Subject: Pneumatic toggle clamp for our welding fixtures

Hello,

We build welding fixtures for sheet-metal parts and need a pneumatic toggle clamp of our own to hold the parts while they are welded. We expect to use 400 a year. It should be a middle-priced product: dependable on the line, but without luxury.

At 0.5 MPa it must press with 3 kN at the jaw, and keep the part clamped if the air fails. Our air runs from 0.3 to 0.8 MPa, and we leak-test at 1 MPa. The arm carries a jaw of up to 1.2 kg and must swing at least 55 degrees clear for loading. Opening or closing should take no more than 1.2 s. When closed, the jaw may have at most 0.3 mm of side play.

Space is tight. Closed, the clamp may be 400 mm long, 95 mm wide and 190 mm high. It should weigh no more than 6.5 kg, because one fitter holds it while bolting it on.

It bolts to the vertical side of a post, parallel to the arm's swing, with two M10 bolts 54 mm apart on a level line. The post ends 25 mm above the bolts. Air connections are G1/8 to ISO 228. Our jaws need a flat of at least 16 x 16 mm, with one M8 screw and two 4 mm dowels at opposite corners of a 10 x 12 mm rectangle centred on the screw. We set the force with shims behind the jaw. Please leave provision for position switches, which we fit ourselves.

It will live among weld spatter, between -10 and 60 °C.

Our workshop saws, cuts plate, bends, turns, mills, grinds and welds. We buy in castings, forgings, mouldings, heat treatment, coatings and standard parts from regional suppliers.

Regards,
Fixture purchasing

The designer's answer:

**What 3 kN at the jaw means**

I hang the arm from its own pivot and put the jaw seat 99.5 mm below it, so the work's reaction is 3,000 N × 99.5 mm = 299 N m. A cylinder acting on the arm through a plain 64 mm lever would need 4.7 kN. At 0.5 MPa that is a bore of about 109 mm, wider than the 95 mm allowed, and the arm would let go when the air failed. The toggle therefore does the force work, and the cylinder only has to bring it to centre.

**Folding the toggle**

The cylinder turns a crank. Two short links run from the crank's outer pin back to a pin in the arm. The crank throw is 71 mm and the links are 42.5 mm long. When closed, they lie folded over each other, with the arm's link pin 28.5 mm from the crank pivot.

The alternative is a stretched toggle, with crank and links end to end. The same lengths put the link pin 113.5 mm out. With 20 mm of arm in front of it, the clamp grows to about 405 mm. Folded, it measures 358 mm.

The link line passes 39 mm from the arm pivot, so the links carry 299 N m / 39.25 mm = 7.6 kN. That force sizes the linkage.

When closed, the links rest half a degree past centre. At the 71 mm throw this puts their line 0.62 mm to the locking side of the crank pivot, and the reaction holds the crank shut with 7.6 kN × 0.62 mm = 4.7 N m. The sleeve on the outer crank pin lands on a shoulder of the arm and ends the travel there.

**Bore, lever and stroke**

A 50 mm bore gives 1,963 mm² × 0.5 MPa = 980 N. On the 64 mm lever, that is 63 N m at the crank. It balances 7.6 kN on an offset of 8.3 mm, which occurs 1.8 mm before the jaw is home if friction is ignored. A 40 mm bore would leave only 0.7 mm, too little for setting with shims. With friction in the bushes I expect the full 3 kN over about the last millimetre.

A stroke of 90 mm turns the crank 68° and the arm 62°. The height limit would allow a lever of 86 mm, but the stroke would then grow to about 121 mm. Each millimetre of stroke costs two in length, one of barrel and one of bare rod, so the clamp would pass 400 mm.

With the arm open, the linkage delivers about 30 N m to it. Arm and jaw together weigh about 1.8 kg and need less than 2 N m.

**Hanging the cylinder by its front**

The cylinder must rock about 10° as the crank turns. A pivot at its rear would need some 150 mm more body. At 30 × 32 mm in steel that adds 1.1 kg and breaks the mass limit. I put the pivots 11 mm behind the barrel's front face, between two brackets on the body's tail.

The barrel is 60 mm across and the body 32 mm thick, so each bracket steps out 15.5 mm and clears the barrel by 1.5 mm. At 0.8 MPa the thrust is 1,570 N, or 785 N per bracket, acting 62.5 mm above two screws 24 mm apart. Clearance screws alone could creep. Each therefore passes through a hollow locating sleeve pressed into body and bracket, which takes the shear while the screw clamps.

**Body, arm and pivots**

The body is one piece of S355, flame-cut and milled. A casting would need a pattern, and the slot and bores would still have to be machined; 400 a year does not justify that. The 20 mm arm runs in a 20.15 mm slot whose cheeks guide it from the pivot down to the nose. Over a guided length of about 102 mm, that leaves 0.18 mm of play at the jaw.

The arm is C45. Its worst section is at the link pin, where the jaw force acts on 57.5 mm: 172 N m across the metal left beside the 20 mm bore gives about 80 MPa. Crank plates and links are 6 mm S355, laser-cut and then bored, because pivot distances decide how far past centre the toggle rests.

The pivots of crank, links, arm and knuckle have bought bronze and PTFE bushes; the cylinder rocks on two turned bronze sleeves. The bush at the link pin is the hardest worked: 7,600 N / (18 × 20 mm) = 21 MPa. The two on the outer crank pin see 7,600 / (2 × 16 × 15) = 16 MPa. Pins are C45, ground where they run; hardening of pins, rod and arm shoulder isn't in the model yet. The crank pins have shoulders, so their nuts clamp the plates without pinching the joint.

The foot is an S235 angle milled from bar. Two M10 screws hold it to the body and two 8 mm dowels locate it. The front dowel sits in a slot, so the rear one takes the lengthwise force: 3,000 N / 50 mm² = 60 MPa in shear.

**The air side**

Barrel and front cover are turned from one bar of 6061, and a threaded cap closes the rear. The bore is honed and hard-anodised. The rod is 16 mm C45, chromed. A bronze scraper ahead of the wiper shaves off spatter.

Both G1/8 ports face 45° upward on the same side. The front one reaches its chamber through a drilling in the cover, closed by a ball. The cap's thread is timed, so its port comes within 10° of the barrel's. The clamp has no cables. Its two hoses belong to the fixture and must be flexible, since the cylinder rocks. A cycle uses about 2 litres of free air: 335 cm³ swept, at six times atmospheric pressure.

A magnet band in the piston works switches through the aluminium barrel, and two M5 holes on each side of the body take a switch bracket. On opening, a polyurethane stopper on the rod meets the barrel's face, so the piston never strikes the cap.

**Putting it together and servicing it**

The cylinder is built and leak-tested as a unit. The rod goes in from behind; a 6 mm key in its tail holds it while the knuckle is screwed on, and then the cap closes the barrel. Links and arm form a second unit, which slides into the slot and takes its pin. Crank pins and plates follow, then the cylinder, its knuckle pin and the brackets.

The cylinder comes off again by its brackets and one split pin, and the cap has spanner flats. The arm pin is pressed and staked and the links are pressed on, so new bushes there are a workshop job. I accept that for joints that cannot shake loose.

**Against the brief**

- Clamping force, 3 kN at 0.5 MPa: to be tested. Without friction it is there 1.8 mm before home; with friction I expect it in about the last millimetre.
- Holding without air: met by geometry, half a degree past centre, with about 0.4 of the 0.62 mm left if the arm's shoulder is 0.3 mm high; to be tested under welding vibration.
- Air from 0.3 to 0.8 MPa: to be tested at the low end. At 0.3 MPa the pull is 530 N, or 34 N m at the crank, and friction in a fully loaded toggle may use most of it. That friction must be worked out before release; if it wins, the bore must grow.
- Leak test at 1 MPa: to be tested. The barrel's thinnest wall under pressure, 2 mm near its mouth, sees 14 MPa.
- Jaw of 1.2 kg: met, at 0.3 MPa the open linkage still gives 16 N m against less than 2 N m.
- Swing of 55°: met, 62°.
- Time of 1.2 s: 1.0 s at 90 mm/s; to be tested with the fixture's throttles.
- Side play of 0.3 mm: met, 0.18 mm nominal and about 0.26 mm at the tolerance limits.
- Closed size: met, 358 × 86 × 168 mm against 400 × 95 × 190 mm, the width over the pivot screws.
- Mass of 6.5 kg: met. I specify 5 kg nominal, but the pieces add up to about 5.6 kg: frame 2.7, cylinder 0.75, rod 0.6, crank 0.75, links 0.2, arm 0.6. The specification must follow.
- Post bolts, jaw pattern and ports: met. The jaw flat is 19 × 18.4 mm. The pivots overhang the mounting face, but the post ends 25 mm above its bolts, and the lowest crank nut clears it by 1.7 mm, or 0.7 mm if a level clamp hangs low in its 12 mm holes.
- Switches: provision met.
- Spatter and -10 to 60 °C: to be tested. The rod is scraped, but the linkage pivots are open and need a cover, which isn't in the model yet.
- Dependable on the line: not shown; with the buyer's yearly cycles, wear and fatigue must be worked out.
- Middle price: not costed; it must be before release.
- 400 a year: not shown. Everything is cut from plate, bar and slab, with no special moulds, but machine hours must be worked out and honing bought in.

The main weakness belongs to every toggle: near centre only friction limits the force, so too thick a shim can overload links and bushes. This stays open: the thickest safe shim at 0.8 MPa must be worked out from the clamp's stiffness.

design.py (build123d, millimetres) builds the pieces and their assembly, and ends with product, the parts list, where each made piece names the folder of its shop programs. Its other words: bodies: what moves as one, the first standing still; joins: how the copies of a body hold; joints: a tree, each at 0 in the pose drawn; flexible: thin and springy; stops: copies that meet at the end of a range; loops: pins that close a linkage; order: each copy with the way it comes from, and how far; show: about six seconds of the product at work; stands: false if it is held, hung or bolted down; mounted: what a wall, door or bench holds; comes_out: pulls right out; part_of: the larger machine; yearly: how many are made in a year; spec: the ratings, loads, sizes and flows of such a product; drives: what moves each axis; tools: tool points with their payload; tolerances: datums, sizes and fits that matter, by piece. Part 1 of 2:

FILE: design.py
"""Pneumatic toggle clamp for welding fixtures: a 50 mm cylinder swings a crank, whose toggle links close the arm and lock it past centre."""

import math

from build123d import *


# ---- Linkage, closed: (x, z) from the crank pivot A; all pivots run along y
A = Vector(0, 0)
B = Vector(49, 64)  # knuckle pin
T = Vector(-102, B.Y)  # cylinder pivot
D = Vector(23, 35)  # arm pivot
CRANK_THROW, CRANK_DROP = 71, 15
C = Vector(CRANK_THROW, 0).rotate(Axis.Z, -CRANK_DROP)  # toggle pin
LINK_PITCH = 42.5
LINK_DROP = CRANK_DROP + 0.5  # the toggle rests just past centre
E = C - Vector(LINK_PITCH, 0).rotate(Axis.Z, -LINK_DROP)  # link pin
STROKE = 90  # the bare rod between barrel and stopper

# ---- Fits
RUN = 0.04  # play of a journal, off the shaft
SLIP = 0.02  # play of a locating seat, off the shaft
PRESS = 0.04  # interference
END_PLAY = 0.2  # between machined faces
PIVOT_END_PLAY = 0.3  # of the crank on the body and of the links on the arm
GUIDE_PLAY = 0.15  # of the arm between the body's cheeks
SIDE_ROOM = 0.8  # across bends and rolled plate
CHAMFER, LEAD, BREAK = 1, 0.5, 0.3  # chamfers: threads and rims, lead-ins, small edges
DRILL_POINT = 140
COARSE = {5: 0.8, 8: 1.25, 10: 1.5}
FINE_D, FINE_PITCH, FINE_CORE = 12, 1.25, 10.8  # M12 x 1.25 on the crank pins and the rod

# ---- Pivots
JOURNAL, BUSH_OD, BUSH_L, BUSH_WALL = 16, 18, 15, 1
BUSH_FLANGE = 24  # the flanges at A hold the crank plates clear of the body
LINK_JOURNAL, LINK_BUSH_OD = 18, 20  # one bush bears the whole toggle force at E, 7.6 kN or 21 MPa
PIN_D = 12  # pin ends and the knuckle pin
PIN_BUSH_OD = 14
NUT_AF, THIN_NUT_H, NUT_H = 18, 6, 10.8
WASHER_ID, WASHER_OD, WASHER_T = 13, 24, 2.5
LOCK_WASHER_ID, LOCK_WASHER_OD = 12.2, 21.1

# ---- Arm
ARM_T, ARM_CHAMFER = 20, 0.8  # the chamfer leads it in between the cheeks
ARM_BACK, ARM_FRONT, ARM_END = 13.5, 44, -73.5
ARM_NECK, ARM_HEEL = -64.5, (71, -38.5)
ARM_WAIST, ARM_BOSS_R, ARM_FILLET = 48, 13, 8
JAW_SCREW, JAW_DEPTH = 8, 16  # the user's jaw seats on the arm's back, under the nose
JAW_DOWEL, JAW_DOWEL_DEPTH, JAW_DOWEL_UP, JAW_DOWEL_ASIDE = 4, 9, 5, 6  # two, across the screw

# ---- Body
BODY_T = 32
BODY_TOP, SLOPE_START = 21.5, -37
TAIL_END, TAIL_UNDER = -132.5, -8.5
SEAT_Z, SEAT_BACK, SEAT_FRONT, SEAT_STEP = -27.5, -86, -8, 4
NOSE_BACK, NOSE_FRONT, NOSE_UNDER = -4, 45, -54.5
MOUTH_BACK, MOUTH_TOP, MOUTH_FLOOR = 12, 19, 16.5  # the floor lies this far under the line A-C
LOBE_BACK, LOBE_FRONT, LOBE_UNDER, LOBE_TOP, LOBE_R = 10.5, 35, 24, 49, 13.5
BODY_FILLET = 7.5
SLOT_W = ARM_T + GUIDE_PLAY
SLOT_FLOOR = [(MOUTH_BACK, NOSE_UNDER - 5), (MOUTH_BACK, 4), (6, LOBE_TOP + 5)]
SWITCH_SCREW, SWITCH_DEPTH, SWITCH_HOLES = 5, 8, [(-49.5, 0), (-31.5, 0)]
PUNCH_D, PUNCH_REACH = 2.4, 9.5  # the two punch marks that stake the arm pin

# ---- Foot
FOOT_X, FOOT_W, FOOT_T = -48.5, 75, 10
FOOT_BACK, FOOT_H, FOOT_CORNER, FOOT_FILLET = 30, 41, 4, 3
FOOT_PITCH, FOOT_HOLE, FOOT_HOLE_DROP = 54, 12, 28  # the fixture's two M10 bolts
FOOT_SCREW, FOOT_CBORE, FOOT_CBORE_DEPTH = 10, 17.5, 4
FOOT_SCREW_L, FOOT_CLEAR, FOOT_THREAD = 20, 11, 17
DOWEL_D, DOWEL_PITCH, DOWEL_PROUD = 8, 22, 2
DOWEL_L, DOWEL_OVER, DOWEL_SEAT, DOWEL_DEPTH = 24, 0.01, 7.98, 16  # m6 in N7, always tight, since the dowels hang
DOWEL_HOLE, DOWEL_SLOT_W, DOWEL_SLOT_L = 8.03, 8.05, 9.5  # in the foot the rear dowel has a hole and the front one a slot
VENT_D, VENT_AT = 3, 14  # lets the air out from behind each dowel

# ---- Cylinder brackets
BRACKET_T, BRACKET_OFFSET = 5, 15.5
BRACKET_BACK, BRACKET_FRONT, BRACKET_TOP, BRACKET_TIP = -134, -90.5, 74, -111.5
BRACKET_CORNER, BRACKET_TIP_R = 5, 2
JOGGLE_Z, JOGGLE_ANGLE, JOGGLE_R, JOGGLE_K = 12, 60, 5, 0.38
BRACKET_SCREW, BRACKET_HOLES = 8, [(-123.5, 1.5), (-99.5, 1.5)]
BRACKET_SCREW_L, BRACKET_CLEAR = 20, 8.4
LOCATOR_D, LOCATOR_BORE, LOCATOR_PRESS = 10, 8.3, 0.03  # hollow dowels round the screws
LOCATOR_SEAT, LOCATOR_POCKET = 4.5, 3  # their depth in the body and in the bracket
LOCATOR_L = LOCATOR_SEAT + LOCATOR_POCKET - END_PLAY

# ---- Crank plates, toggle links and pins
PLATE_T, PLATE_R, PLATE_NOTCH_R = 6, 14, 12
PLATE_GAP = BODY_T + 2 * BUSH_WALL + PIVOT_END_PLAY
LINK_T, LINK_R_E, LINK_R_C = 6, 15, 14
LINK_GAP = ARM_T + PIVOT_END_PLAY
LINK_OUT = LINK_GAP / 2 + LINK_T
SLEEVE_OD, SLEEVE_SEAT = 24, 22
PIN_END, PIN_RELIEF, PIN_RELIEF_D, PIN_CENTRE = 17, 2, 10.2, 3  # each end of a crank pin
ARM_PIN_HEAD, KEEPER_W, KEEPER_DEPTH = 16, 2, 1
ARM_PIN_TAIL = 14
CHEEK_T = (BODY_T - SLOT_W) / 2
KNUCKLE_PIN_L, KNUCKLE_PIN_HEAD, KNUCKLE_PIN_HEAD_L = 55, 18, 4
SPLIT_HOLE, SPLIT_WIRE, SPLIT_ANGLE = 3.2, 2.8, -50
SPLIT_AT = PLATE_GAP + 2 * PLATE_T + WASHER_T + SIDE_ROOM + SPLIT_HOLE / 2

# ---- Knuckle and stopper
KNUCKLE_H, KNUCKLE_W, KNUCKLE_L = 28, BODY_T, 36
KNUCKLE_THREAD, KNUCKLE_DEPTH = 18, 25
SET_SCREW, SET_SCREW_L, SET_SCREW_AT = 5, 8, 21
STOPPER_T, STOPPER_H, STOPPER_R, STOPPER_BORE = 14, 29, 1, 15.5
STOPPER_PIN, STOPPER_PIN_L = 3, 12  # keeps the stopper square over the body's lobe
STOPPER_PIN_ASIDE, STOPPER_PIN_UP, STOPPER_PIN_MOUTH = 11, 9, 5  # the hole through which it is driven

# ---- Cylinder: depths from the barrel's front face
ROD_D, BARREL_OD, BARREL_L, CAP_L, PIVOT_AT = 16, 60, 164, 20, 11
BORE, FRONT_WALL, ROD_CLEAR = 50, 30, 16.5
SCRAPER_OD, SCRAPER_T, SCRAPER_EDGE, SCRAPER_BACK = 24, 2, ROD_D + 0.1, 18
SCRAPER_FIT = SCRAPER_OD + 1.5 * PRESS
GLAND_D, SEAL_W, SEAL_GROOVE, ROD_SEAL_AT = 22, 4, 4.5, 23
ROD_BUSH_OD, ROD_BUSH_AT = 18, SCRAPER_T + SEAL_W
RUN_OUT_D, RUN_OUT_W = 50.6, 2  # for the hone, at the blind end of the bore
CONE_D, CONE_L = 53, 4  # a 20 degree lead-in that opens wider than the cups' lips
CAP_SPIGOT, CAP_THREAD, CAP_PITCH = 13, 55, 1.5  # its crests, 53.4 across, clear the cups' lips
MOUTH_D, MOUTH_L, MOUTH_LEAD, RELIEF_D, RELIEF_W = 56, 5.5, 1.4, 55.4, 3
CAP_PILOT, CAP_PILOT_L, CAP_GROOVE_D, CAP_GROOVE_W, CAP_CORD = MOUTH_D - 0.1, 1.5, 52.8, 3, 2
CAP_RECESS, CAP_FLOOR = 20, 6
CAP_FLATS, CAP_FLATS_L = 57, 12  # for the spanner
PORT_ANGLE, PORT_D, PORT_PITCH, PORT_CORE = 135, 9.728, 0.907, 8.8  # G1/8, ISO 228
PORT_FACE, PORT_FACE_R, PORT_THREAD, PORT_DEPTH = 15, 29, 7.5, 10  # seal face and thread length of ISO 16030
AIRWAY, AIRWAY_R = 5, 18.5
BALL_D, BALL_SEAT, BALL_DEPTH = 5.556, 5.5, 5.5  # a 7/32 inch ball in a reamed seat
PIVOT_FACE, PIVOT_FACE_R, PIVOT_SEAT = 18, 29, 1.5
PIVOT_D, PIVOT_PLAY, PIVOT_FLANGE, PIVOT_BORE = 14, 0.2, 17, 10.2
PIVOT_SCREW, PIVOT_SCREW_L, PIVOT_THREAD, PIVOT_DEPTH = 10, 20, 12.5, 15
PLUG_HEAD, PLUG_H, PLUG_L = 12, 4.5, 5

# ---- Piston and rod
PISTON_D, PISTON_L, PISTON_GAP, PISTON_LAND = 49.4, 22, 2, 1.5
CUP_ID, BAND_ID, BAND_W, MAGNET_ID, MAGNET_W = 42, 47, 7, 41, 4
PISTON_POCKET, PISTON_WEB = 30, 10
ROD_L = FRONT_WALL + PISTON_GAP + STROKE + STOPPER_T
ROD_GROOVE_D, ROD_GROOVE_W, ROD_GROOVE_AT, ROD_CORD = 9.6, 2, 5, 1.5
STUD_THREAD, STUD_L, STUD_TIP, ROD_TAIL = 16, 24, 10, 25
ROD_KEY, ROD_KEY_DEPTH, ROD_PILOT, ROD_PILOT_DEPTH, ROD_CENTRE = 6.05, 7, 6.2, 9, 8  # socket for a 6 mm key in the tail

CENTRE_DEPTH = PIN_CENTRE / 2 / math.tan(math.radians(30))
ROD_CENTRE_DEPTH = (ROD_CENTRE - ROD_PILOT) / 2 / math.tan(math.radians(30))
JAW_SEAT = Vector(ARM_BACK, ARM_NECK)
JAW_DOWELS = [JAW_SEAT + Vector(0, way * JAW_DOWEL_UP, way * JAW_DOWEL_ASIDE) for way in (1, -1)]
LUG_L = math.pi * PUNCH_D ** 3 / 24 / (KEEPER_W * KEEPER_DEPTH)  # what one punch mark drives into the arm pin's slot
THREAD_END = BARREL_L - CAP_SPIGOT
CAP_THREAD_START = CAP_PILOT_L + CAP_GROOVE_W
BRACKET_Y = BODY_T / 2 + BRACKET_OFFSET
PIVOT_Y = BRACKET_Y + BRACKET_T + SIDE_ROOM
PIVOT_COLLAR = BRACKET_Y - PIVOT_FACE_R - SIDE_ROOM
ON_FLOOR = (Align.CENTER, Align.CENTER, Align.MIN)
HANGING = (Align.CENTER, Align.CENTER, Align.MAX)


def rounded(*corners):
    """A flat outline through corners (x, y) or (x, y, radius)."""
    face = Face(Wire.make_polygon([c[:2] for c in corners]))
    for x, y, radius in (c for c in corners if len(c) == 3):
        face = face.fillet_2d(radius, [face.vertices().sort_by_distance((x, y, 0))[0]])
    return face if face.normal_at().Z > 0 else -face


def section(*points):
    """Half the section of a turned piece, from points (diameter, z)."""
    return Face(Wire.make_polygon([(d / 2, 0, z) for d, z in points]))


def both_ends(*points):
    """Points (diameter, z) of one end of a symmetric piece, followed by those of the other end."""
    return [*points, *((d, -z) for d, z in reversed(points))]


def under_toggle_line(x, distance):
    """The point at x that lies so far under the line A-C."""
    return x, -x * math.tan(math.radians(CRANK_DROP)) - distance / math.cos(math.radians(CRANK_DROP))


def touching(point, centre, radius, side):
    """Where a line from point touches a circle, to the left (1) or right (-1) of it."""
    way = Vector(point) - centre
    spot = centre + way.normalized().rotate(Axis.Z, -side * math.degrees(math.acos(radius / way.length))) * radius
    return spot.X, spot.Y


def point_length(d):
    return d / 2 / math.tan(math.radians(DRILL_POINT / 2))


def core(d):
    """The tap drill of a coarse thread."""
    return round(d - COARSE[d] + 0.01, 1)


def drilled(d, depth, lead=0):
    """The room of a drilled hole under z = 0, with its point and lead-in."""
    mouth = [(d + 2 * lead, 0), (d, -lead)] if lead else [(d, 0)]
    return Solid.revolve(section((0, 0), *mouth, (d, -depth), (0, -depth - point_length(d))), 360, Axis.Z)


def tapped(d, length, drill=None, depth=None):
    """The room of a blind tapped hole under z = 0: the thread at its major diameter, then the rest of the drilling."""
    drill, depth = drill or core(d), depth or length + 2 * COARSE[d]
    return Solid.revolve(section((0, 0), (d, 0), (d, -length), (drill, -length), (drill, -depth), (0, -depth - point_length(drill))), 360, Axis.Z)


def seat(d, length, lead=LEAD):
    """The room of a through bore about z = 0, with a lead-in at both ends."""
    return Solid.revolve(section(*both_ends((0, length / 2), (d + 2 * lead, length / 2), (d, length / 2 - lead))), 360, Axis.Z)


def recess(d, depth):
    """The room of a flat-bottomed seat under z = 0, with its lead-in."""
    return Solid.revolve(section((0, 0), (d + 2 * BREAK, 0), (d, -BREAK), (d, -depth), (0, -depth)), 360, Axis.Z)


def hex_socket(across, top, depth):
    return Solid.extrude(Face(Wire.make_polygon([Vector(across / math.sqrt(3), 0, top).rotate(Axis.Z, a) for a in range(0, 360, 60)])), (0, 0, -depth))


def radial(angle, radius, z):
    """A place on the side of a round piece, looking outward."""
    way = Vector(1, 0).rotate(Axis.Z, angle)
    return Plane(way * radius + Vector(0, 0, z), x_dir=(0, 0, 1), z_dir=way)


def pair(pitch, x=0):
    return [x - pitch / 2, x + pitch / 2]


# ---------------------------------------------------------------- frame

def body_outline():
    return rounded(
        (TAIL_END, TAIL_UNDER), (SEAT_BACK, TAIL_UNDER, BODY_FILLET), (SEAT_BACK, SEAT_Z), (SEAT_FRONT, SEAT_Z), (SEAT_FRONT, SEAT_Z - SEAT_STEP),
        (NOSE_BACK, SEAT_Z - 2 * SEAT_STEP, BODY_FILLET), (NOSE_BACK, NOSE_UNDER), (NOSE_FRONT, NOSE_UNDER, 6),
        (*under_toggle_line(NOSE_FRONT, MOUTH_FLOOR), 4), (*under_toggle_line(MOUTH_BACK, MOUTH_FLOOR), 11), (MOUTH_BACK, MOUTH_TOP, BODY_FILLET),
        (LOBE_FRONT, LOBE_UNDER, LOBE_R), (LOBE_FRONT, LOBE_TOP, LOBE_R), (LOBE_BACK, LOBE_TOP, LOBE_R),
        (SLOPE_START, BODY_TOP, BODY_FILLET), (TAIL_END, BODY_TOP))


def body_blank():
    """The body as machined. Origin at A, mid-thickness; +z is the near face. The slot's cheeks guide the arm from its pivot to the nose."""
    near, far = Plane.XY.offset(BODY_T / 2), Plane((0, 0, -BODY_T / 2), x_dir=(1, 0, 0), z_dir=(0, 0, -1))
    underside = Plane((FOOT_X, SEAT_Z, 0), x_dir=(1, 0, 0), z_dir=(0, -1, 0))
    with BuildPart() as body:
        extrude(body_outline(), BODY_T / 2, both=True)
        with Locations(A):
            add(seat(BUSH_OD, BODY_T, BUSH_WALL), mode=Mode.SUBTRACT)
        with Locations(D):
            Hole(ARM_PIN_TAIL / 2)
        with Locations(near * Pos(D)):
            add(recess(ARM_PIN_HEAD, BODY_T / 2), mode=Mode.SUBTRACT)
        slot = rounded(*SLOT_FLOOR, (NOSE_FRONT + 5, LOBE_TOP + 5), (NOSE_FRONT + 5, NOSE_UNDER - 5))
        extrude(slot, SLOT_W / 2, both=True, mode=Mode.SUBTRACT)
        with Locations(*BRACKET_HOLES):
            Hole(BRACKET_SCREW / 2)
        for face, flip in ((near, 1), (far, -1)):
            with Locations(*(face * Pos(x, flip * y) for x, y in BRACKET_HOLES)):
                add(recess(LOCATOR_D, LOCATOR_SEAT), mode=Mode.SUBTRACT)
            with Locations(*(face * Pos(x, flip * y) for x, y in SWITCH_HOLES)):
                add(tapped(SWITCH_SCREW, SWITCH_DEPTH), mode=Mode.SUBTRACT)
        with Locations(underside):
            with GridLocations(FOOT_PITCH, 0, 2, 1):
                add(tapped(FOOT_SCREW, FOOT_THREAD), mode=Mode.SUBTRACT)
            with GridLocations(DOWEL_PITCH, 0, 2, 1):
                add(drilled(DOWEL_SEAT, DOWEL_DEPTH, LEAD), mode=Mode.SUBTRACT)
        with Locations(far * Pos(FOOT_X, -SEAT_Z - VENT_AT)), GridLocations(DOWEL_PITCH, 0, 2, 1):
            add(drilled(VENT_D, BODY_T / 2), mode=Mode.SUBTRACT)
    return body.part


def make_body():
    """Once the arm pin is in, a punch drives a lug of the near cheek into each end of its slot."""
    blank, rim = body_blank(), ARM_PIN_HEAD / 2
    with BuildPart() as body:
        add(blank)
        with Locations(Pos(D.X, D.Y, BODY_T / 2)):
            with PolarLocations(rim - LUG_L, 2):
                Box(LUG_L + LEAD, KEEPER_W, KEEPER_DEPTH, align=(Align.MIN, Align.CENTER, Align.MAX))
            with PolarLocations(PUNCH_REACH, 2):
                Cone(0, PUNCH_D / 2, PUNCH_D / 2, align=HANGING, mode=Mode.SUBTRACT)
    return body.part


def foot_outline():
    return rounded((-FOOT_W / 2, 0), (-FOOT_W / 2, -FOOT_H, FOOT_CORNER), (FOOT_W / 2, -FOOT_H, FOOT_CORNER), (FOOT_W / 2, 0))


def dowel_slot():
    with BuildSketch() as outline:
        with Locations((DOWEL_PITCH / 2, 0)):
            SlotOverall(DOWEL_SLOT_L, DOWEL_SLOT_W)
    return outline.face()


def make_foot():
    """Origin in the middle of the seat for the body; the leg's back face bolts to the fixture."""
    leg = FOOT_BACK - FOOT_T
    angle = rounded((-BODY_T / 2, 0), (-BODY_T / 2, -FOOT_T), (leg, -FOOT_T, FOOT_FILLET), (leg, -FOOT_H), (FOOT_BACK, -FOOT_H), (FOOT_BACK, 0))
    with BuildPart() as foot:
        extrude(Plane.YZ * angle, FOOT_W / 2, both=True)
        extrude(Plane.XZ * foot_outline(), FOOT_BACK, both=True, mode=Mode.INTERSECT)
        with Locations(Plane((0, 0, -FOOT_T), x_dir=(1, 0, 0), z_dir=(0, 0, -1))):
            with GridLocations(FOOT_PITCH, 0, 2, 1):
                CounterBoreHole(FOOT_CLEAR / 2, FOOT_CBORE / 2, FOOT_CBORE_DEPTH, FOOT_T)
        with Locations((-DOWEL_PITCH / 2, 0)):
            Hole(DOWEL_HOLE / 2, FOOT_T)
        extrude(dowel_slot(), -FOOT_T, mode=Mode.SUBTRACT)
        chamfer([e for mouth in foot.faces().sort_by(Axis.Z)[-1].inner_wires().sort_by(Axis.X)[1:3] for e in mouth.edges()], LEAD)
        with Locations(Plane.XZ.offset(-leg) * Pos(0, -FOOT_HOLE_DROP)), GridLocations(FOOT_PITCH, 0, 2, 1):
            Hole(FOOT_HOLE / 2, FOOT_T)
    return foot.part


JOGGLE_RUN = BRACKET_OFFSET / math.tan(math.radians(JOGGLE_ANGLE))
JOGGLE_INNER, JOGGLE_OUTER = (JOGGLE_Z + r * math.tan(math.radians(JOGGLE_ANGLE / 2)) for r in (JOGGLE_R + BRACKET_T, JOGGLE_R))
JOGGLE_END = JOGGLE_INNER + JOGGLE_OUTER - JOGGLE_Z + JOGGLE_RUN
JOGGLE_ARC = math.radians(JOGGLE_ANGLE) * (JOGGLE_R + JOGGLE_K * BRACKET_T)
TAPER_IN_BEND = (BRACKET_TIP - BRACKET_BACK) * JOGGLE_ARC / (JOGGLE_ARC + BRACKET_TOP - JOGGLE_END)


def bracket_outline(top, *knee):
    return rounded((BRACKET_BACK, TAIL_UNDER, BRACKET_CORNER), (BRACKET_FRONT, TAIL_UNDER, BRACKET_CORNER),
                   (BRACKET_FRONT, top, BRACKET_TIP_R), (BRACKET_TIP, top, BRACKET_TIP_R), *knee)


def make_near_bracket():
    """Origin at A on the body's face; it steps outward along +z, and its taper starts with the upper bend."""
    joggle = rounded((TAIL_UNDER, 0), (JOGGLE_INNER, 0, JOGGLE_R + BRACKET_T), (JOGGLE_INNER + JOGGLE_RUN, BRACKET_OFFSET, JOGGLE_R), (BRACKET_TOP, BRACKET_OFFSET),
                     (BRACKET_TOP, BRACKET_OFFSET + BRACKET_T), (JOGGLE_OUTER + JOGGLE_RUN, BRACKET_OFFSET + BRACKET_T, JOGGLE_R + BRACKET_T),
                     (JOGGLE_OUTER, BRACKET_T, JOGGLE_R), (TAIL_UNDER, BRACKET_T))
    bend_axis = Pos(BRACKET_BACK + TAPER_IN_BEND, JOGGLE_END, BRACKET_OFFSET - JOGGLE_R)
    scrap = rounded((-5, JOGGLE_R - 1), (0, JOGGLE_R - 1), (0, JOGGLE_R + BRACKET_T + 1), (-5, JOGGLE_R + BRACKET_T + 1))
    with BuildPart() as bracket:
        extrude(Plane.YZ.offset(BRACKET_BACK) * joggle, BRACKET_FRONT - BRACKET_BACK, dir=(1, 0, 0))
        extrude(bracket_outline(BRACKET_TOP, (BRACKET_BACK + TAPER_IN_BEND, JOGGLE_END), (BRACKET_BACK, JOGGLE_END)), BRACKET_OFFSET + BRACKET_T, mode=Mode.INTERSECT)
        loft([bend_axis * Pos(-k * TAPER_IN_BEND, 0) * Rot(90 + k * JOGGLE_ANGLE, 0, 0) * scrap for k in (0, 0.25, 0.5, 0.75, 1.05)], mode=Mode.SUBTRACT)
        with Locations(*(Pos(p) * Rot(180, 0, 0) for p in BRACKET_HOLES)):
            add(recess(LOCATOR_D, LOCATOR_POCKET), mode=Mode.SUBTRACT)
            Hole(BRACKET_CLEAR / 2, BRACKET_T)
        with Locations(Pos(T.X, T.Y, BRACKET_OFFSET) * Rot(180, 0, 0)):
            add(recess(PIVOT_D, BRACKET_T), mode=Mode.SUBTRACT)
    return bracket.part


def make_far_bracket():
    return mirror(make_near_bracket(), Plane.XY)


def make_locating_sleeve():
    """Tight in both body and bracket, it takes the cylinder's thrust in shear without play, so that its screw only clamps."""
    d = LOCATOR_D + LOCATOR_PRESS
    with BuildPart() as sleeve:
        revolve(section(*both_ends((LOCATOR_BORE, LOCATOR_L / 2), (d - 2 * BREAK, LOCATOR_L / 2), (d, LOCATOR_L / 2 - BREAK))), Axis.Z)
    return sleeve.part


# ---------------------------------------------------------------- linkage

def plate_outline():
    with BuildSketch() as outline:
        Polygon(A, C, B, (B.X, 0), align=None)
        offset(amount=PLATE_R)
        fillet(outline.vertices().sort_by_distance((B.X - PLATE_R, PLATE_R, 0))[0], PLATE_NOTCH_R)
    return outline.face()


def make_crank_plate():
    with BuildPart() as plate:
        extrude(plate_outline(), PLATE_T / 2, both=True)
        with Locations(A, B, C):
            add(seat(PIN_D, PLATE_T, BREAK), mode=Mode.SUBTRACT)
    return plate.part


def arm_outline():
    back, waist = (ARM_BACK, 0), (ARM_WAIST, E.Y)
    with BuildSketch() as outline:
        add(rounded((ARM_BACK, ARM_END), (ARM_FRONT, ARM_END), (ARM_FRONT, ARM_NECK, ARM_FILLET), (*ARM_HEEL, 3),
                    (*under_toggle_line(ARM_HEEL[0], SLEEVE_OD / 2), 1), (*under_toggle_line(ARM_WAIST, SLEEVE_OD / 2), ARM_FILLET),  # the closing stop
                    (*waist, 20), touching(waist, D, ARM_BOSS_R, -1), touching(back, D, ARM_BOSS_R, 1), (*back, 20)))
        with Locations(D):
            Circle(ARM_BOSS_R)
    return outline.face()


def make_arm():
    """The jaw's seat faces the work, so the clamping force presses the jaw and its shims onto it."""
    with BuildPart() as arm:
        extrude(arm_outline(), ARM_T / 2, both=True)
        chamfer(arm.faces().filter_by(Plane.XY).edges(), ARM_CHAMFER)
        for pivot, d in ((D, BUSH_OD), (E, LINK_BUSH_OD)):
            with Locations(pivot):
                add(seat(d, ARM_T), mode=Mode.SUBTRACT)
        with Locations(Plane(JAW_SEAT, z_dir=(-1, 0, 0))):
            add(tapped(JAW_SCREW, JAW_DEPTH), mode=Mode.SUBTRACT)
        with Locations(*(Plane(p, z_dir=(-1, 0, 0)) for p in JAW_DOWELS)):
            add(drilled(JAW_DOWEL, JAW_DOWEL_DEPTH, BREAK), mode=Mode.SUBTRACT)
    return arm.part


def link_outline():
    flank = math.degrees(math.acos((LINK_R_E - LINK_R_C) / LINK_PITCH))
    up, down, end = Vector(1, 0).rotate(Axis.Z, flank), Vector(1, 0).rotate(Axis.Z, -flank), Vector(LINK_PITCH, 0)
    with BuildSketch() as outline:
        with BuildLine():
            ThreePointArc(up * LINK_R_E, (-LINK_R_E, 0), down * LINK_R_E)
            Line(down * LINK_R_E, end + down * LINK_R_C)
            ThreePointArc(end + down * LINK_R_C, end + Vector(LINK_R_C, 0), end + up * LINK_R_C)
            Line(end + up * LINK_R_C, up * LINK_R_E)
        make_face()
    return outline.face()


def make_toggle_link():
    """Origin at E, with C along x."""
    with BuildPart() as link:
        extrude(link_outline(), LINK_T / 2, both=True)
        add(seat(PIN_D, LINK_T, BREAK), mode=Mode.SUBTRACT)
        with Locations((LINK_PITCH, 0)):
            add(seat(SLEEVE_SEAT, LINK_T, BREAK), mode=Mode.SUBTRACT)
    return link.part


def make_stop_sleeve():
    """Spaces the links, carries their bushes and lands on the arm's shoulder."""
    end, fit = LINK_OUT, SLEEVE_SEAT + PRESS
    with BuildPart() as sleeve:
        revolve(section(*both_ends((BUSH_OD, end - BREAK), (BUSH_OD + 2 * BREAK, end), (fit - 2 * BREAK, end), (fit, end - BREAK), (fit, LINK_GAP / 2), (SLEEVE_OD, LINK_GAP / 2))), Axis.Z)
    return sleeve.part


def make_crank_pin():
    """The nuts draw the plates against its shoulders, so the joint between them stays free."""
    shoulder, fit = PLATE_GAP / 2, PIN_D - SLIP
    end, neck = shoulder + PIN_END, shoulder + PLATE_T - LEAD
    with BuildPart() as pin:
        revolve(section(*both_ends((0, end - CENTRE_DEPTH), (PIN_CENTRE, end), (FINE_D - 2 * CHAMFER, end), (FINE_D, end - CHAMFER),
                                   (FINE_D, neck + PIN_RELIEF), (PIN_RELIEF_D, neck + PIN_RELIEF), (PIN_RELIEF_D, neck), (fit, neck),
                                   (fit, shoulder), (JOURNAL - RUN - 2 * BREAK, shoulder), (JOURNAL - RUN, shoulder - BREAK))), Axis.Z)
    return pin.part


def make_arm_pin():
    """Pressed into the far cheek up to its shoulder; its head slips into the near one, which so stays clear of the arm. Flush, because the crank plates sweep over it."""
    head, journal, tail = ARM_PIN_HEAD - SLIP, JOURNAL - RUN, ARM_PIN_TAIL + PRESS
    with BuildPart() as pin:
        revolve(section((0, 0), (head - 2 * BREAK, 0), (head, -BREAK), (head, LEAD - CHEEK_T), (journal, LEAD - CHEEK_T),
                        (journal, CHEEK_T + BREAK - BODY_T), (journal - 2 * BREAK, CHEEK_T - BODY_T), (tail, CHEEK_T - BODY_T),
                        (tail, LEAD - BODY_T), (tail - 2 * LEAD, -BODY_T), (0, -BODY_T)), Axis.Z)
        Box(2 * head, KEEPER_W, KEEPER_DEPTH, align=HANGING, mode=Mode.SUBTRACT)
    return pin.part


def make_link_pin():
    shoulder, fit, journal = LINK_GAP / 2, PIN_D + PRESS, LINK_JOURNAL - RUN
    with BuildPart() as pin:
        revolve(section(*both_ends((0, LINK_OUT), (fit - 2 * LEAD, LINK_OUT), (fit, LINK_OUT - LEAD), (fit, shoulder), (journal - 2 * BREAK, shoulder), (journal, shoulder - BREAK))), Axis.Z)
    return pin.part


def make_knuckle_pin():
    """Origin under the head; the shank runs along +z."""
    shank, head = PIN_D - RUN, KNUCKLE_PIN_HEAD
    with BuildPart() as pin:
        revolve(section((0, KNUCKLE_PIN_L), (shank - 2 * LEAD, KNUCKLE_PIN_L), (shank, KNUCKLE_PIN_L - LEAD), (shank, 0), (head, 0),
                        (head, LEAD - KNUCKLE_PIN_HEAD_L), (head - 2 * LEAD, -KNUCKLE_PIN_HEAD_L), (0, -KNUCKLE_PIN_HEAD_L)), Axis.Z)
        with Locations(radial(0, 0, SPLIT_AT)):
            Hole(SPLIT_HOLE / 2)
    return pin.part


def knuckle_outline():
    with BuildSketch() as outline:
        Circle(KNUCKLE_H / 2)
        Rectangle(KNUCKLE_L, KNUCKLE_H, align=(Align.MAX, Align.CENTER))
    return outline.face()


def make_knuckle():
    """Origin at B; the rod screws in from -x."""
    with BuildPart() as knuckle:
        extrude(knuckle_outline(), KNUCKLE_W / 2, both=True)
        add(seat(PIN_BUSH_OD, KNUCKLE_W), mode=Mode.SUBTRACT)
        with Locations(radial(180, KNUCKLE_L, 0)):
            add(tapped(FINE_D, KNUCKLE_THREAD, FINE_CORE, KNUCKLE_DEPTH), mode=Mode.SUBTRACT)
        with Locations(Pos(SET_SCREW_AT - KNUCKLE_L, 0) * radial(90, KNUCKLE_H / 2, 0).location):
            Cylinder(SET_SCREW / 2, KNUCKLE_H / 2, align=HANGING, mode=Mode.SUBTRACT)
        with Locations(Plane((-KNUCKLE_L, STOPPER_PIN_UP, STOPPER_PIN_ASIDE), z_dir=(-1, 0, 0))):
            add(drilled(STOPPER_PIN, STOPPER_PIN_L / 2), mode=Mode.SUBTRACT)
    return knuckle.part


def stopper_outline():
    with BuildSketch() as outline:
        RectangleRounded(KNUCKLE_W, STOPPER_H, STOPPER_R)
    return outline.face()


def make_stopper():
    """Urethane, 90 Shore A: it grips the rod and ends the opening stroke on the barrel's face."""
    with BuildPart() as stopper:
        extrude(stopper_outline(), STOPPER_T)
        Hole(STOPPER_BORE / 2)
        with Locations(Pos(-STOPPER_PIN_ASIDE, STOPPER_PIN_UP) * Rot(180, 0, 0)):
            Hole(STOPPER_PIN / 2)
            add(drilled(STOPPER_PIN_MOUTH, STOPPER_T / 2), mode=Mode.SUBTRACT)
    return stopper.part


# ---------------------------------------------------------------- cylinder

def make_barrel():
    """Tube and front cover in one; origin on the front face, the tube along -z. The bore is honed, hard-anodised and polished."""
    bush_end, relief = ROD_BUSH_AT + BUSH_L, THREAD_END - RELIEF_W
    with BuildPart() as barrel:
        revolve(section(
            (SCRAPER_OD + 2 * BREAK, 0), (BARREL_OD - 2 * CHAMFER, 0), (BARREL_OD, -CHAMFER), (BARREL_OD, BREAK - BARREL_L), (BARREL_OD - 2 * BREAK, -BARREL_L),
            (MOUTH_D + 2 * LEAD, -BARREL_L), (MOUTH_D, MOUTH_LEAD - BARREL_L), (MOUTH_D, MOUTH_L - BARREL_L), (CAP_THREAD, MOUTH_L - BARREL_L),
            (CAP_THREAD, -THREAD_END), (RELIEF_D, -THREAD_END), (RELIEF_D, -relief), (CONE_D, -relief), (BORE, CONE_L - relief),
            (BORE, -FRONT_WALL - RUN_OUT_W), (RUN_OUT_D, -FRONT_WALL - RUN_OUT_W), (RUN_OUT_D, -FRONT_WALL),
            (ROD_CLEAR, -FRONT_WALL), (ROD_CLEAR, -ROD_SEAL_AT - SEAL_GROOVE), (GLAND_D, -ROD_SEAL_AT - SEAL_GROOVE), (GLAND_D, -ROD_SEAL_AT),
            (ROD_CLEAR, -ROD_SEAL_AT), (ROD_CLEAR, -bush_end), (ROD_BUSH_OD, -bush_end), (ROD_BUSH_OD, -ROD_BUSH_AT - LEAD), (ROD_BUSH_OD + 2 * LEAD, -ROD_BUSH_AT),
            (GLAND_D, -ROD_BUSH_AT), (GLAND_D, -SCRAPER_T), (SCRAPER_OD, -SCRAPER_T), (SCRAPER_OD, -BREAK)), Axis.Z)
        for angle in (0, 180):
            with Locations(radial(angle, PIVOT_FACE_R, -PIVOT_AT)):
                Cylinder(PIVOT_FACE / 2, 5, align=ON_FLOOR, mode=Mode.SUBTRACT)
                add(recess(PIVOT_D, PIVOT_SEAT), mode=Mode.SUBTRACT)
            with Locations(radial(angle, PIVOT_FACE_R - PIVOT_SEAT, -PIVOT_AT)):
                add(tapped(PIVOT_SCREW, PIVOT_THREAD, depth=PIVOT_DEPTH), mode=Mode.SUBTRACT)
        with Locations(radial(PORT_ANGLE, PORT_FACE_R, -PIVOT_AT)):
            Cylinder(PORT_FACE / 2, 5, align=ON_FLOOR, mode=Mode.SUBTRACT)
            add(tapped(PORT_D, PORT_THREAD, PORT_CORE, PORT_DEPTH), mode=Mode.SUBTRACT)
        with PolarLocations(AIRWAY_R, 1, PORT_ANGLE):  # from the port to the rod side; a ball closes its mouth
            Hole(AIRWAY / 2, FRONT_WALL)
            add(recess(BALL_SEAT, BALL_DEPTH), mode=Mode.SUBTRACT)
    return barrel.part


def make_rear_cap():
    """Origin on the face that meets the barrel; the spigot runs along +z.
    Its thread is timed to the flats, and the barrel's to the pivots, by a pair of master gauges: any cap screws home with its port within 10 degrees of the barrel's."""
    with BuildPart() as cap:
        revolve(section((0, -CAP_L), (BARREL_OD - 2 * CHAMFER, -CAP_L), (BARREL_OD, CHAMFER - CAP_L), (BARREL_OD, -BREAK), (BARREL_OD - 2 * BREAK, 0),
                        (CAP_PILOT, 0), (CAP_PILOT, CAP_PILOT_L), (CAP_GROOVE_D, CAP_PILOT_L), (CAP_GROOVE_D, CAP_THREAD_START),
                        (CAP_THREAD, CAP_THREAD_START), (CAP_THREAD, CAP_SPIGOT - CHAMFER), (CAP_THREAD - 2 * CHAMFER, CAP_SPIGOT),
                        (CAP_RECESS, CAP_SPIGOT), (CAP_RECESS, CAP_FLOOR - CAP_L), (0, CAP_FLOOR - CAP_L)), Axis.Z)
        with Locations(radial(PORT_ANGLE, PORT_FACE_R, -CAP_L / 2)):
            Cylinder(PORT_FACE / 2, 5, align=ON_FLOOR, mode=Mode.SUBTRACT)
            add(tapped(PORT_D, PORT_THREAD, PORT_CORE, PORT_DEPTH), mode=Mode.SUBTRACT)
            Cylinder(AIRWAY / 2, PORT_FACE_R, align=HANGING, mode=Mode.SUBTRACT)
        with Locations(*(radial(angle, CAP_FLATS / 2, -CAP_L) for angle in (90, 270))):
            Box(2 * CAP_FLATS_L, BARREL_OD, 5, align=ON_FLOOR, mode=Mode.SUBTRACT)
    return cap.part


PISTON_GROOVES = [(CUP_ID, PISTON_LAND, SEAL_GROOVE), (BAND_ID, (PISTON_L - BAND_W) / 2, BAND_W),  # diameter, from the front, width
                  (MAGNET_ID, (PISTON_L - MAGNET_W) / 2, MAGNET_W), (CUP_ID, PISTON_L - PISTON_LAND - SEAL_GROOVE, SEAL_GROOVE)]


def make_piston():
    """Origin on the face that meets the rod's shoulder."""
    with BuildPart() as piston:
        revolve(section((PIN_D + 2 * LEAD, 0), (PISTON_D - 2 * LEAD, 0), (PISTON_D, -LEAD), (PISTON_D, LEAD - PISTON_L), (PISTON_D - 2 * LEAD, -PISTON_L),
                        (PISTON_POCKET, -PISTON_L), (PISTON_POCKET, -PISTON_WEB), (PIN_D, -PISTON_WEB), (PIN_D, -LEAD)), Axis.Z)
        for d, start, width in PISTON_GROOVES:
            revolve(section((d, -start), (BORE, -start), (BORE, -start - width), (d, -start - width)), Axis.Z, mode=Mode.SUBTRACT)
    return piston.part


def make_piston_rod():
    """Origin at the piston's shoulder; the knuckle's end lies along +z. All that passes the seal is smooth: a key in the tail holds it while nut and knuckle are tightened."""
    rod, fit, tip = ROD_D - RUN, PIN_D - SLIP, ROD_L + STUD_L
    groove, neck = -ROD_GROOVE_AT, LEAD - PISTON_WEB
    with BuildPart() as piston_rod:
        revolve(section(
            (0, ROD_CENTRE_DEPTH - ROD_TAIL), (ROD_PILOT, ROD_CENTRE_DEPTH - ROD_TAIL), (ROD_CENTRE, -ROD_TAIL), (FINE_D - 2 * CHAMFER, -ROD_TAIL), (FINE_D, CHAMFER - ROD_TAIL),
            (FINE_D, neck - PIN_RELIEF), (PIN_RELIEF_D, neck - PIN_RELIEF), (PIN_RELIEF_D, neck),
            (fit, neck), (fit, groove - ROD_GROOVE_W), (ROD_GROOVE_D, groove - ROD_GROOVE_W), (ROD_GROOVE_D, groove), (fit, groove), (fit, 0),
            (rod, 0), (rod, ROD_L - 3 * LEAD), (rod - 2 * LEAD, ROD_L), (PIN_RELIEF_D, ROD_L), (PIN_RELIEF_D, ROD_L + PIN_RELIEF), (FINE_D, ROD_L + PIN_RELIEF),
            (FINE_D, ROD_L + STUD_THREAD - CHAMFER), (STUD_TIP, ROD_L + STUD_THREAD), (STUD_TIP, tip - LEAD), (STUD_TIP - 2 * LEAD, tip),
            (PIN_CENTRE, tip), (0, tip - CENTRE_DEPTH)), Axis.Z)
        with Locations(Pos(0, 0, -ROD_TAIL) * Rot(180, 0, 0)):
            add(drilled(ROD_PILOT, ROD_PILOT_DEPTH), mode=Mode.SUBTRACT)
            add(hex_socket(ROD_KEY, 0, ROD_KEY_DEPTH), mode=Mode.SUBTRACT)
    return piston_rod.part


def make_pivot_sleeve():
    """Origin level with the barrel's spot face; its screw clamps it to the floor of its seat, and it turns in the bracket."""
    d, spigot, end = PIVOT_D - PIVOT_PLAY, PIVOT_D - RUN, PIVOT_Y - PIVOT_FACE_R
    with BuildPart() as sleeve:
        revolve(section((PIVOT_BORE, end), (d - 2 * BREAK, end), (d, end - BREAK), (d, PIVOT_COLLAR), (PIVOT_FLANGE, PIVOT_COLLAR),
                        (PIVOT_FLANGE, END_PLAY), (spigot, END_PLAY), (spigot, -PIVOT_SEAT), (PIVOT_BORE, -PIVOT_SEAT)), Axis.Z)
    return sleeve.part


def make_scraper():
    """Shaves weld spatter off the rod and keeps the wiper in; its edge looks along +z."""
    with BuildPart() as scraper:
        revolve(section((SCRAPER_EDGE, 0), (SCRAPER_FIT, 0), (SCRAPER_FIT, BREAK - SCRAPER_T), (SCRAPER_FIT - 2 * BREAK, -SCRAPER_T),
                        (SCRAPER_BACK, -SCRAPER_T), (SCRAPER_EDGE, -LEAD)), Axis.Z)
    return scraper.part


# ---------------------------------------------------------------- bought parts

def make_ring(inside, outside, length):
    with BuildPart() as ring:
        Cylinder(outside / 2, length, align=ON_FLOOR)
        Hole(inside / 2)
    return ring.part


def make_slit_ring(inside, outside, length):
    """Its slanting slit lets it open over a shoulder, or spring; it is drawn as fitted."""
    with BuildPart() as ring:
        add(make_ring(inside, outside, length))
        with Locations(Location((outside / 2, 0, length / 2), (30, 0, 0))):
            Box(outside / 2, 0.6, 4 * length, mode=Mode.SUBTRACT)
    return ring.part


def make_bush(inside, outside, length=BUSH_L, flange=0):
    """Steel strip rolled to a bush and lined with bronze and PTFE; it stands on z = 0, and a flange lies at its top."""
    with BuildPart() as bush:
        Cylinder(outside / 2, length, align=ON_FLOOR)
        ends = bush.edges().filter_by(GeomType.CIRCLE).sort_by(Axis.Z)
        chamfer(ends[0] if flange else ends, 0.6, 0.6 * math.tan(math.radians(20)), reference=bush.faces().filter_by(GeomType.CYLINDER)[0])
        if flange:
            with Locations((0, 0, length)):
                Cylinder(flange / 2, BUSH_WALL, align=HANGING)
        Hole(inside / 2)
        chamfer(bush.edges().filter_by(GeomType.CIRCLE).filter_by(lambda e: abs(e.radius - inside / 2) < 0.01), 0.2)
        with Locations((0, -outside / 2, 0)):
            Box(0.1 + 0.008 * outside, outside, 3 * length, mode=Mode.SUBTRACT)  # the butt joint
    return bush.part


def make_cap_screw(d, length, head, key):
    with BuildPart() as screw:
        revolve(section((0, d), (head - 0.18 * d, d), (head, 0.9 * d), (head, 0), (d, 0), (d, 0.6 - length), (d - 1.2, -length), (0, -length)), Axis.Z)
        add(hex_socket(key, d, 0.55 * d), mode=Mode.SUBTRACT)
    return screw.part


def make_button_screw():
    head, height, crown = 17.5, 5.5, 8
    with BuildPart() as screw:
        with BuildSketch(Plane.XZ):
            with BuildLine():
                Polyline((head / 2, 0.8), (head / 2, 0), (PIVOT_SCREW / 2, 0), (PIVOT_SCREW / 2, 0.6 - PIVOT_SCREW_L), (PIVOT_SCREW / 2 - 0.6, -PIVOT_SCREW_L),
                         (0, -PIVOT_SCREW_L), (0, height), (crown / 2, height))
                RadiusArc((crown / 2, height), (head / 2, 0.8), 9)
            make_face()
        revolve(axis=Axis.Z)
        add(hex_socket(6, height, 3.5), mode=Mode.SUBTRACT)
    return screw.part


def make_set_screw():
    with BuildPart() as screw:
        revolve(section((0, 0), (SET_SCREW, 0), (SET_SCREW, 0.75 - SET_SCREW_L), (SET_SCREW - 1.5, -SET_SCREW_L), (0, -SET_SCREW_L)), Axis.Z)
        add(hex_socket(2.5, 0, 3), mode=Mode.SUBTRACT)
    return screw.part


def make_nut(height):
    corners = NUT_AF * 2 / math.sqrt(3) + 1
    with BuildPart() as nut:
        revolve(section((FINE_D, 0), (NUT_AF - 0.4, 0), (corners, 1.2), (corners, height - 1.2), (NUT_AF - 0.4, height), (FINE_D, height)), Axis.Z)
        add(hex_socket(NUT_AF, height, height), mode=Mode.INTERSECT)
    return nut.part


def make_dowel():
    d = DOWEL_D + DOWEL_OVER
    with BuildPart() as dowel:
        revolve(section((0, 0), (d - 0.8, 0), (d, 1.6), (d, DOWEL_L), (0, DOWEL_L)), Axis.Z)
        fillet(dowel.edges().filter_by(GeomType.CIRCLE).sort_by(Axis.Z)[-1], 0.6)
    return dowel.part


def make_spring_pin():
    wall, slot = 0.6, 0.36
    with BuildPart() as pin:
        Cylinder(STOPPER_PIN / 2, STOPPER_PIN_L)
        chamfer(pin.edges().filter_by(GeomType.CIRCLE), wall, wall / 2, reference=pin.faces().filter_by(GeomType.CYLINDER)[0])
        Hole(STOPPER_PIN / 2 - wall)
        with Locations((0, -STOPPER_PIN / 2, 0)):
            Box(slot, STOPPER_PIN, STOPPER_PIN_L, mode=Mode.SUBTRACT)
    return pin.part


def make_split_pin():
    """Origin on the knuckle pin's axis, the eye along +x, the legs bent back round the pin."""
    gap, bend, wrap, eye = 0.03, 1.6, PIN_D / 2 + 1.5, 1.4
    knee = -math.sqrt((wrap - bend) ** 2 - (gap + bend) ** 2)
    with BuildPart() as pin:
        for side, tail in ((1, 75), (-1, 50)):
            with BuildLine() as leg:
                turn = Vector(knee, side * (gap + bend)).normalized() * wrap
                Line((PIN_D / 2, side * gap), (knee, side * gap))
                arc = TangentArc((knee, side * gap), turn, tangent=(-1, 0))
                TangentArc(turn, turn.rotate(Axis.Z, -side * tail), tangent=arc % 1)
            with BuildSketch(Plane.YZ.offset(PIN_D / 2)) as wire:
                Circle(SPLIT_WIRE / 2)
                with Locations((side * (gap - SPLIT_WIRE), 0)):
                    Rectangle(2 * SPLIT_WIRE, 2 * SPLIT_WIRE, mode=Mode.SUBTRACT)
            sweep(wire.sketch, path=leg.line)
        with Locations((PIN_D / 2 + 2 * eye - 0.4, 0)):
            Torus(eye + 0.6, 0.8)
    return pin.part


def make_u_cup(inside, outside):
    """Heel at z = 0, lips toward +z and the pressure; the lips are drawn pressed 0.25 into rod and bore."""
    middle, wall = (inside + outside) / 2, outside - inside
    with BuildPart() as cup:
        revolve(section((inside + 0.3, 0), (outside - 0.3, 0), (outside - 0.2, 0.45 * SEAL_W), (outside + 0.5, 0.85 * SEAL_W), (outside - 0.2, SEAL_W),
                        (middle + 0.2 * wall, SEAL_W), (middle, 0.5 * SEAL_W), (middle - 0.2 * wall, SEAL_W),
                        (inside + 0.2, SEAL_W), (inside - 0.5, 0.85 * SEAL_W), (inside + 0.2, 0.45 * SEAL_W)), Axis.Z)
    return cup.part


def make_wiper():
    with BuildPart() as wiper:
        revolve(section((ROD_D + 1.5, 0), (GLAND_D + 0.2, 0), (GLAND_D + 0.2, SEAL_W), (GLAND_D - 2, SEAL_W), (ROD_D + 3, 0.5 * SEAL_W),
                        (ROD_D + 1, SEAL_W - 0.2), (ROD_D - 0.4, SEAL_W - 0.6)), Axis.Z)
    return wiper.part


def make_o_ring(inside, cord):
    with BuildPart() as ring:
        Torus((inside + cord) / 2, cord / 2)
    return ring.part


def make_ball():
    with BuildPart() as ball:
        Sphere(BALL_D / 2)
    return ball.part


def make_port_plug():
    """Keeps dirt out until the hose fitting takes its place."""
    with BuildPart() as plug:
        Cylinder(PLUG_HEAD / 2, PLUG_H, align=ON_FLOOR)
        fillet(plug.edges().filter_by(GeomType.CIRCLE).sort_by(Axis.Z)[-1], 2.5)
        fillet(plug.edges().filter_by(GeomType.CIRCLE).sort_by(Axis.Z)[0], 1)
        Cylinder(PORT_D / 2, PLUG_L, align=HANGING)
        add(hex_socket(5, PLUG_H, 4), mode=Mode.SUBTRACT)
    return plug.part


# ---------------------------------------------------------------- assembly

def spot(point, y=0):
    """The product's coordinates of a point of the linkage."""
    point = Vector(point)
    return [point.X, y, point.Y - ARM_END]


def across(point, y=0, side=1, turn=0):
    """A place on a pivot, y out from the middle toward the near (1) or far (-1) side, with z looking that way."""
    return Plane(spot(point, -side * y), x_dir=(1, 0, 0), z_dir=(0, -side, 0)).location * Rot(0, 0, turn)


def along(depth, way=1):
    """A place on the cylinder's axis, so far behind the barrel's face, with z looking forward (1) or back (-1)."""
    return Plane(spot(T + Vector(PIVOT_AT - depth, 0)), x_dir=(0, 1, 0), z_dir=(way, 0, 0)).location


def under_foot(x, drop):
    return Location(spot((x, SEAT_Z - drop)), (180, 0, 0))

SIDES = (1, -1)
PLATE_OUT = PLATE_GAP / 2 + PLATE_T
PISTON_AT = FRONT_WALL + PISTON_GAP
PORTS = [along(depth) * radial(PORT_ANGLE, PORT_FACE_R, 0).location for depth in (PIVOT_AT, BARREL_L + CAP_L / 2)]

if __name__ == "__main__":
    plate, link, crank_pin, pivot_sleeve = make_crank_plate(), make_toggle_link(), make_crank_pin(), make_pivot_sleeve()
    pivot_bush, sleeve_bush, knuckle_bush = make_bush(JOURNAL, BUSH_OD, flange=BUSH_FLANGE), make_bush(JOURNAL, BUSH_OD), make_bush(PIN_D, PIN_BUSH_OD)
    nut, lock_washer = make_nut(THIN_NUT_H), make_slit_ring(LOCK_WASHER_ID, LOCK_WASHER_OD, WASHER_T)
    washer, locator = make_ring(WASHER_ID, WASHER_OD, WASHER_T), make_locating_sleeve()
    bracket_screw, foot_screw = make_cap_screw(BRACKET_SCREW, BRACKET_SCREW_L, 13, 6), make_cap_screw(FOOT_SCREW, FOOT_SCREW_L, 16, 8)
    dowel, pivot_screw, piston_seal, plug = make_dowel(), make_button_screw(), make_u_cup(CUP_ID, BORE), make_port_plug()
    assembly = Compound(children=[
        across(A) * make_body(),  # Body-1
        Location(spot((FOOT_X, SEAT_Z))) * make_foot(),  # Foot-1
        *[under_foot(x, FOOT_T + DOWEL_PROUD - DOWEL_L) * dowel for x in pair(DOWEL_PITCH, FOOT_X)],  # Dowel
        *[under_foot(x, FOOT_T - FOOT_CBORE_DEPTH) * foot_screw for x in pair(FOOT_PITCH, FOOT_X)],  # Foot screw, thread lock
        *[across(p, BODY_T / 2 - LOCATOR_SEAT + LOCATOR_L / 2, s) * locator for s in SIDES for p in BRACKET_HOLES],  # Locating sleeve
        across(A, BODY_T / 2) * make_near_bracket(),  # Near bracket-1
        across(A, -BODY_T / 2) * make_far_bracket(),  # Far bracket-1
        *[across(p, BODY_T / 2 + BRACKET_T, s, 30) * bracket_screw for s in SIDES for p in BRACKET_HOLES],  # Bracket screw, thread lock
        across(D, BODY_T / 2) * make_arm_pin(),  # Arm pin-1
        *[across(A, BODY_T / 2 + BUSH_WALL - BUSH_L, s) * pivot_bush for s in SIDES],  # Pivot bush
        *[across(C, LINK_OUT - BREAK - BUSH_L, s) * sleeve_bush for s in SIDES],  # Sleeve bush
        across(D, -ARM_T / 2) * make_bush(JOURNAL, BUSH_OD, ARM_T),  # Arm bush-1
        across(E, -ARM_T / 2) * make_bush(LINK_JOURNAL, LINK_BUSH_OD, ARM_T),  # Link bush-1
        across(A) * make_arm(),  # Arm-1
        *[across(E, s * (LINK_GAP + LINK_T) / 2, 1, -LINK_DROP) * link for s in SIDES],  # Toggle link
        across(E) * make_link_pin(),  # Link pin-1
        across(C) * make_stop_sleeve(),  # Stop sleeve-1
        *[across(p) * crank_pin for p in (A, C)],  # Crank pin
        *[across(A, s * (PLATE_GAP + PLATE_T) / 2) * plate for s in SIDES],  # Crank plate
        *[across(p, PLATE_OUT, s) * lock_washer for p in (A, C) for s in SIDES],  # Lock washer
        *[across(p, PLATE_OUT + WASHER_T, s, turn) * nut for p, turn in ((A, 42), (C, 30)) for s in SIDES],  # Thin nut, thread lock
        across(B, -PLATE_OUT, 1, SPLIT_ANGLE) * make_knuckle_pin(),  # Knuckle pin-1
        across(B, PLATE_OUT) * washer,  # Washer-1
        across(B, SPLIT_AT - PLATE_OUT, 1, SPLIT_ANGLE) * make_split_pin(),  # Split pin-1
        along(0) * make_barrel(),  # Barrel-1
        along(0) * make_scraper(),  # Scraper-1
        along(ROD_BUSH_AT) * make_wiper(),  # Wiper-1
        along(ROD_BUSH_AT + BUSH_L) * make_bush(ROD_D, ROD_BUSH_OD),  # Rod bush-1
        along(ROD_SEAL_AT, -1) * make_u_cup(ROD_D, GLAND_D),  # Rod seal-1
        along(BALL_D / 2 + 0.3) * Rot(0, 0, PORT_ANGLE) * Pos(AIRWAY_R, 0) * make_ball(),  # Sealing ball-1
        along(BARREL_L) * make_rear_cap(),  # Rear cap-1
        along(BARREL_L - CAP_PILOT_L - CAP_GROOVE_W / 2) * make_o_ring(52.5, CAP_CORD),  # Cap O-ring-1
        *[port * plug for port in PORTS],  # Port plug
        *[across(T, PIVOT_FACE_R, s) * pivot_sleeve for s in SIDES],  # Pivot sleeve
        *[across(T, PIVOT_Y, s) * pivot_screw for s in SIDES],  # Pivot screw, thread lock
        along(PISTON_AT) * make_piston_rod(),  # Piston rod-1
        along(PISTON_AT) * make_piston(),  # Piston-1
        along(PISTON_AT + ROD_GROOVE_AT + ROD_GROOVE_W / 2) * make_o_ring(9.5, ROD_CORD),  # Piston O-ring-1
        along(PISTON_AT + PISTON_WEB, -1) * washer,  # Washer-2
        along(PISTON_AT + PISTON_WEB + WASHER_T, -1) * make_nut(NUT_H),  # Piston nut, thread lock-1
        along(PISTON_AT + PISTON_LAND + SEAL_GROOVE) * piston_seal,  # Piston seal-1
        along(PISTON_AT + PISTON_L - PISTON_LAND - SEAL_GROOVE, -1) * piston_seal,  # Piston seal-2
        along(PISTON_AT + (PISTON_L + MAGNET_W - END_PLAY) / 2) * make_slit_ring(MAGNET_ID, BAND_ID - END_PLAY, MAGNET_W - END_PLAY),  # Magnet band-1
        along(PISTON_AT + (PISTON_L + BAND_W - END_PLAY) / 2) * make_slit_ring(BAND_ID, BORE - 0.1, BAND_W - END_PLAY),  # Wear band-1
        along(-STROKE) * make_stopper(),  # Stopper-1
        across(B) * make_knuckle(),  # Knuckle-1
        along(-STROKE - STOPPER_T) * Pos(-STOPPER_PIN_ASIDE, STOPPER_PIN_UP) * make_spring_pin(),  # Stopper pin-1
        *[across(B, KNUCKLE_W / 2 - BREAK - BUSH_L, s) * knuckle_bush for s in SIDES],  # Knuckle bush
        Location(spot(B + Vector(SET_SCREW_AT - KNUCKLE_L, STUD_TIP / 2 + SET_SCREW_L))) * make_set_screw(),  # Set screw, thread lock-1
    ])


def copies(name, *numbers):
    return [f"{name}-{n}" for n in numbers]


def put(names, way=None, travel=None, **more):
    step = {"put": [names] if isinstance(names, str) else names, **more}
    return {**step, "from": way, "travel": travel} if way else step


def made(folder, material, finish, **more):
    return {"folder": folder, "material": material, "finish": finish, **more}


def thread(male, d, pitch, start, end):
    return {"male": male, "d": d, "pitch": pitch, "from": start, "to": end}


def bore(point, d, z=0, size="H7", position=0.05):
    return {"at": list(Vector(point) + Vector(0, 0, z)), "d": d, "size": size, "position": position, "ra": 1.6}


def turned(d, z, size, ra=1.6):
    return {"at": [d / 2, 0, z], "size": size, "ra": ra}


def faces(x, y, width, place):
    """The two faces of a width that lies about z = 0."""
    return [{"at": [x, y, side * width / 2], "place": place} for side in SIDES]


def drawing(datums, *features):
    return {"general": "ISO 2768-mK", "datums": datums, "features": list(features)}


NEAR, FAR, UP, DOWN, FRONT, BACK = [0, -1, 0], [0, 1, 0], [0, 0, 1], [0, 0, -1], [1, 0, 0], [-1, 0, 0]
PORT_WAY = list(PORTS[0].z_axis.direction)
BLACK, YELLOW_ZINC = "#232121 blackened steel", "#b9a656 zinc steel"
LINED = {"material": "mild steel strip with sintered bronze and PTFE lining", "finish": "tin-plated steel"}
NITRILE = {"material": "rubber NBR", "finish": "black rubber"}
PISTON_AREA = math.pi * BORE ** 2 / 4
RATED_MPA, TOP_MPA, PROOF_MPA, CLAMPING_FORCE = 0.5, 0.8, 1, 3000
RATED_PUSH, TOP_PUSH = (round(mpa * PISTON_AREA, -1) for mpa in (RATED_MPA, TOP_MPA))
JAW = spot(JAW_SEAT)

# Supply: air at 0.3 to 0.8 MPa (0.5 rated) from the fixture's 5/2 valve, through an exhaust throttle on each G1/8 port.
# The rear port closes the clamp and the front port opens it; the unit has no electrics.
# The two dust plugs hold no pressure: they are screwed out, and the fixture's hose fittings seal on the ports' faces.
# The clamping force is set by shims between the user's jaw and the arm's back; the toggle then holds it without air.
# Bore, rod and seals are fitted with pneumatic grease, and the side faces of arm and links with MoS2 paste.
product = {
    "name": "Pneumatic toggle clamp",
    "yearly": 400,
    "pieces": {
        "Body": made("body", "structural steel S355", BLACK, set=True),
        "Foot": made("foot", "mild steel S235", BLACK),
        "Near bracket": made("near_bracket", "mild steel S235", BLACK),
        "Far bracket": made("far_bracket", "mild steel S235", BLACK),
        "Locating sleeve": made("locating_sleeve", "steel C45", BLACK),
        "Arm": made("arm", "steel C45", BLACK),
        "Crank plate": made("crank_plate", "structural steel S355", BLACK),
        "Toggle link": made("toggle_link", "structural steel S355", BLACK),
        "Stop sleeve": made("stop_sleeve", "alloy steel 42CrMo4", BLACK),
        "Crank pin": made("crank_pin", "steel C45", BLACK, threads=[
            thread(True, FINE_D, FINE_PITCH, [0, 0, s * (PLATE_GAP / 2 + PIN_END)], [0, 0, s * (PLATE_OUT - LEAD + PIN_RELIEF)]) for s in SIDES]),
        "Arm pin": made("arm_pin", "steel C45", BLACK),
        "Link pin": made("link_pin", "steel C45", BLACK),
        "Knuckle pin": made("knuckle_pin", "steel C45", BLACK),
        "Knuckle": made("knuckle", "steel C45", BLACK, threads=[thread(False, FINE_D, FINE_PITCH, [-KNUCKLE_L, 0, 0], [KNUCKLE_THREAD - KNUCKLE_L, 0, 0])]),
        "Stopper": made("stopper", "TPU", "#c9821c plastic"),
        "Barrel": made("barrel", "aluminium 6061-T6", "#8f8a7e anodised aluminium", threads=[thread(False, CAP_THREAD, CAP_PITCH, [0, 0, MOUTH_L - BARREL_L], [0, 0, -THREAD_END])]),
        "Rear cap": made("rear_cap", "aluminium 6061-T6", "aluminium", threads=[thread(True, CAP_THREAD, CAP_PITCH, [0, 0, CAP_SPIGOT], [0, 0, CAP_THREAD_START])]),
        "Piston": made("piston", "aluminium 6061-T6", "aluminium"),
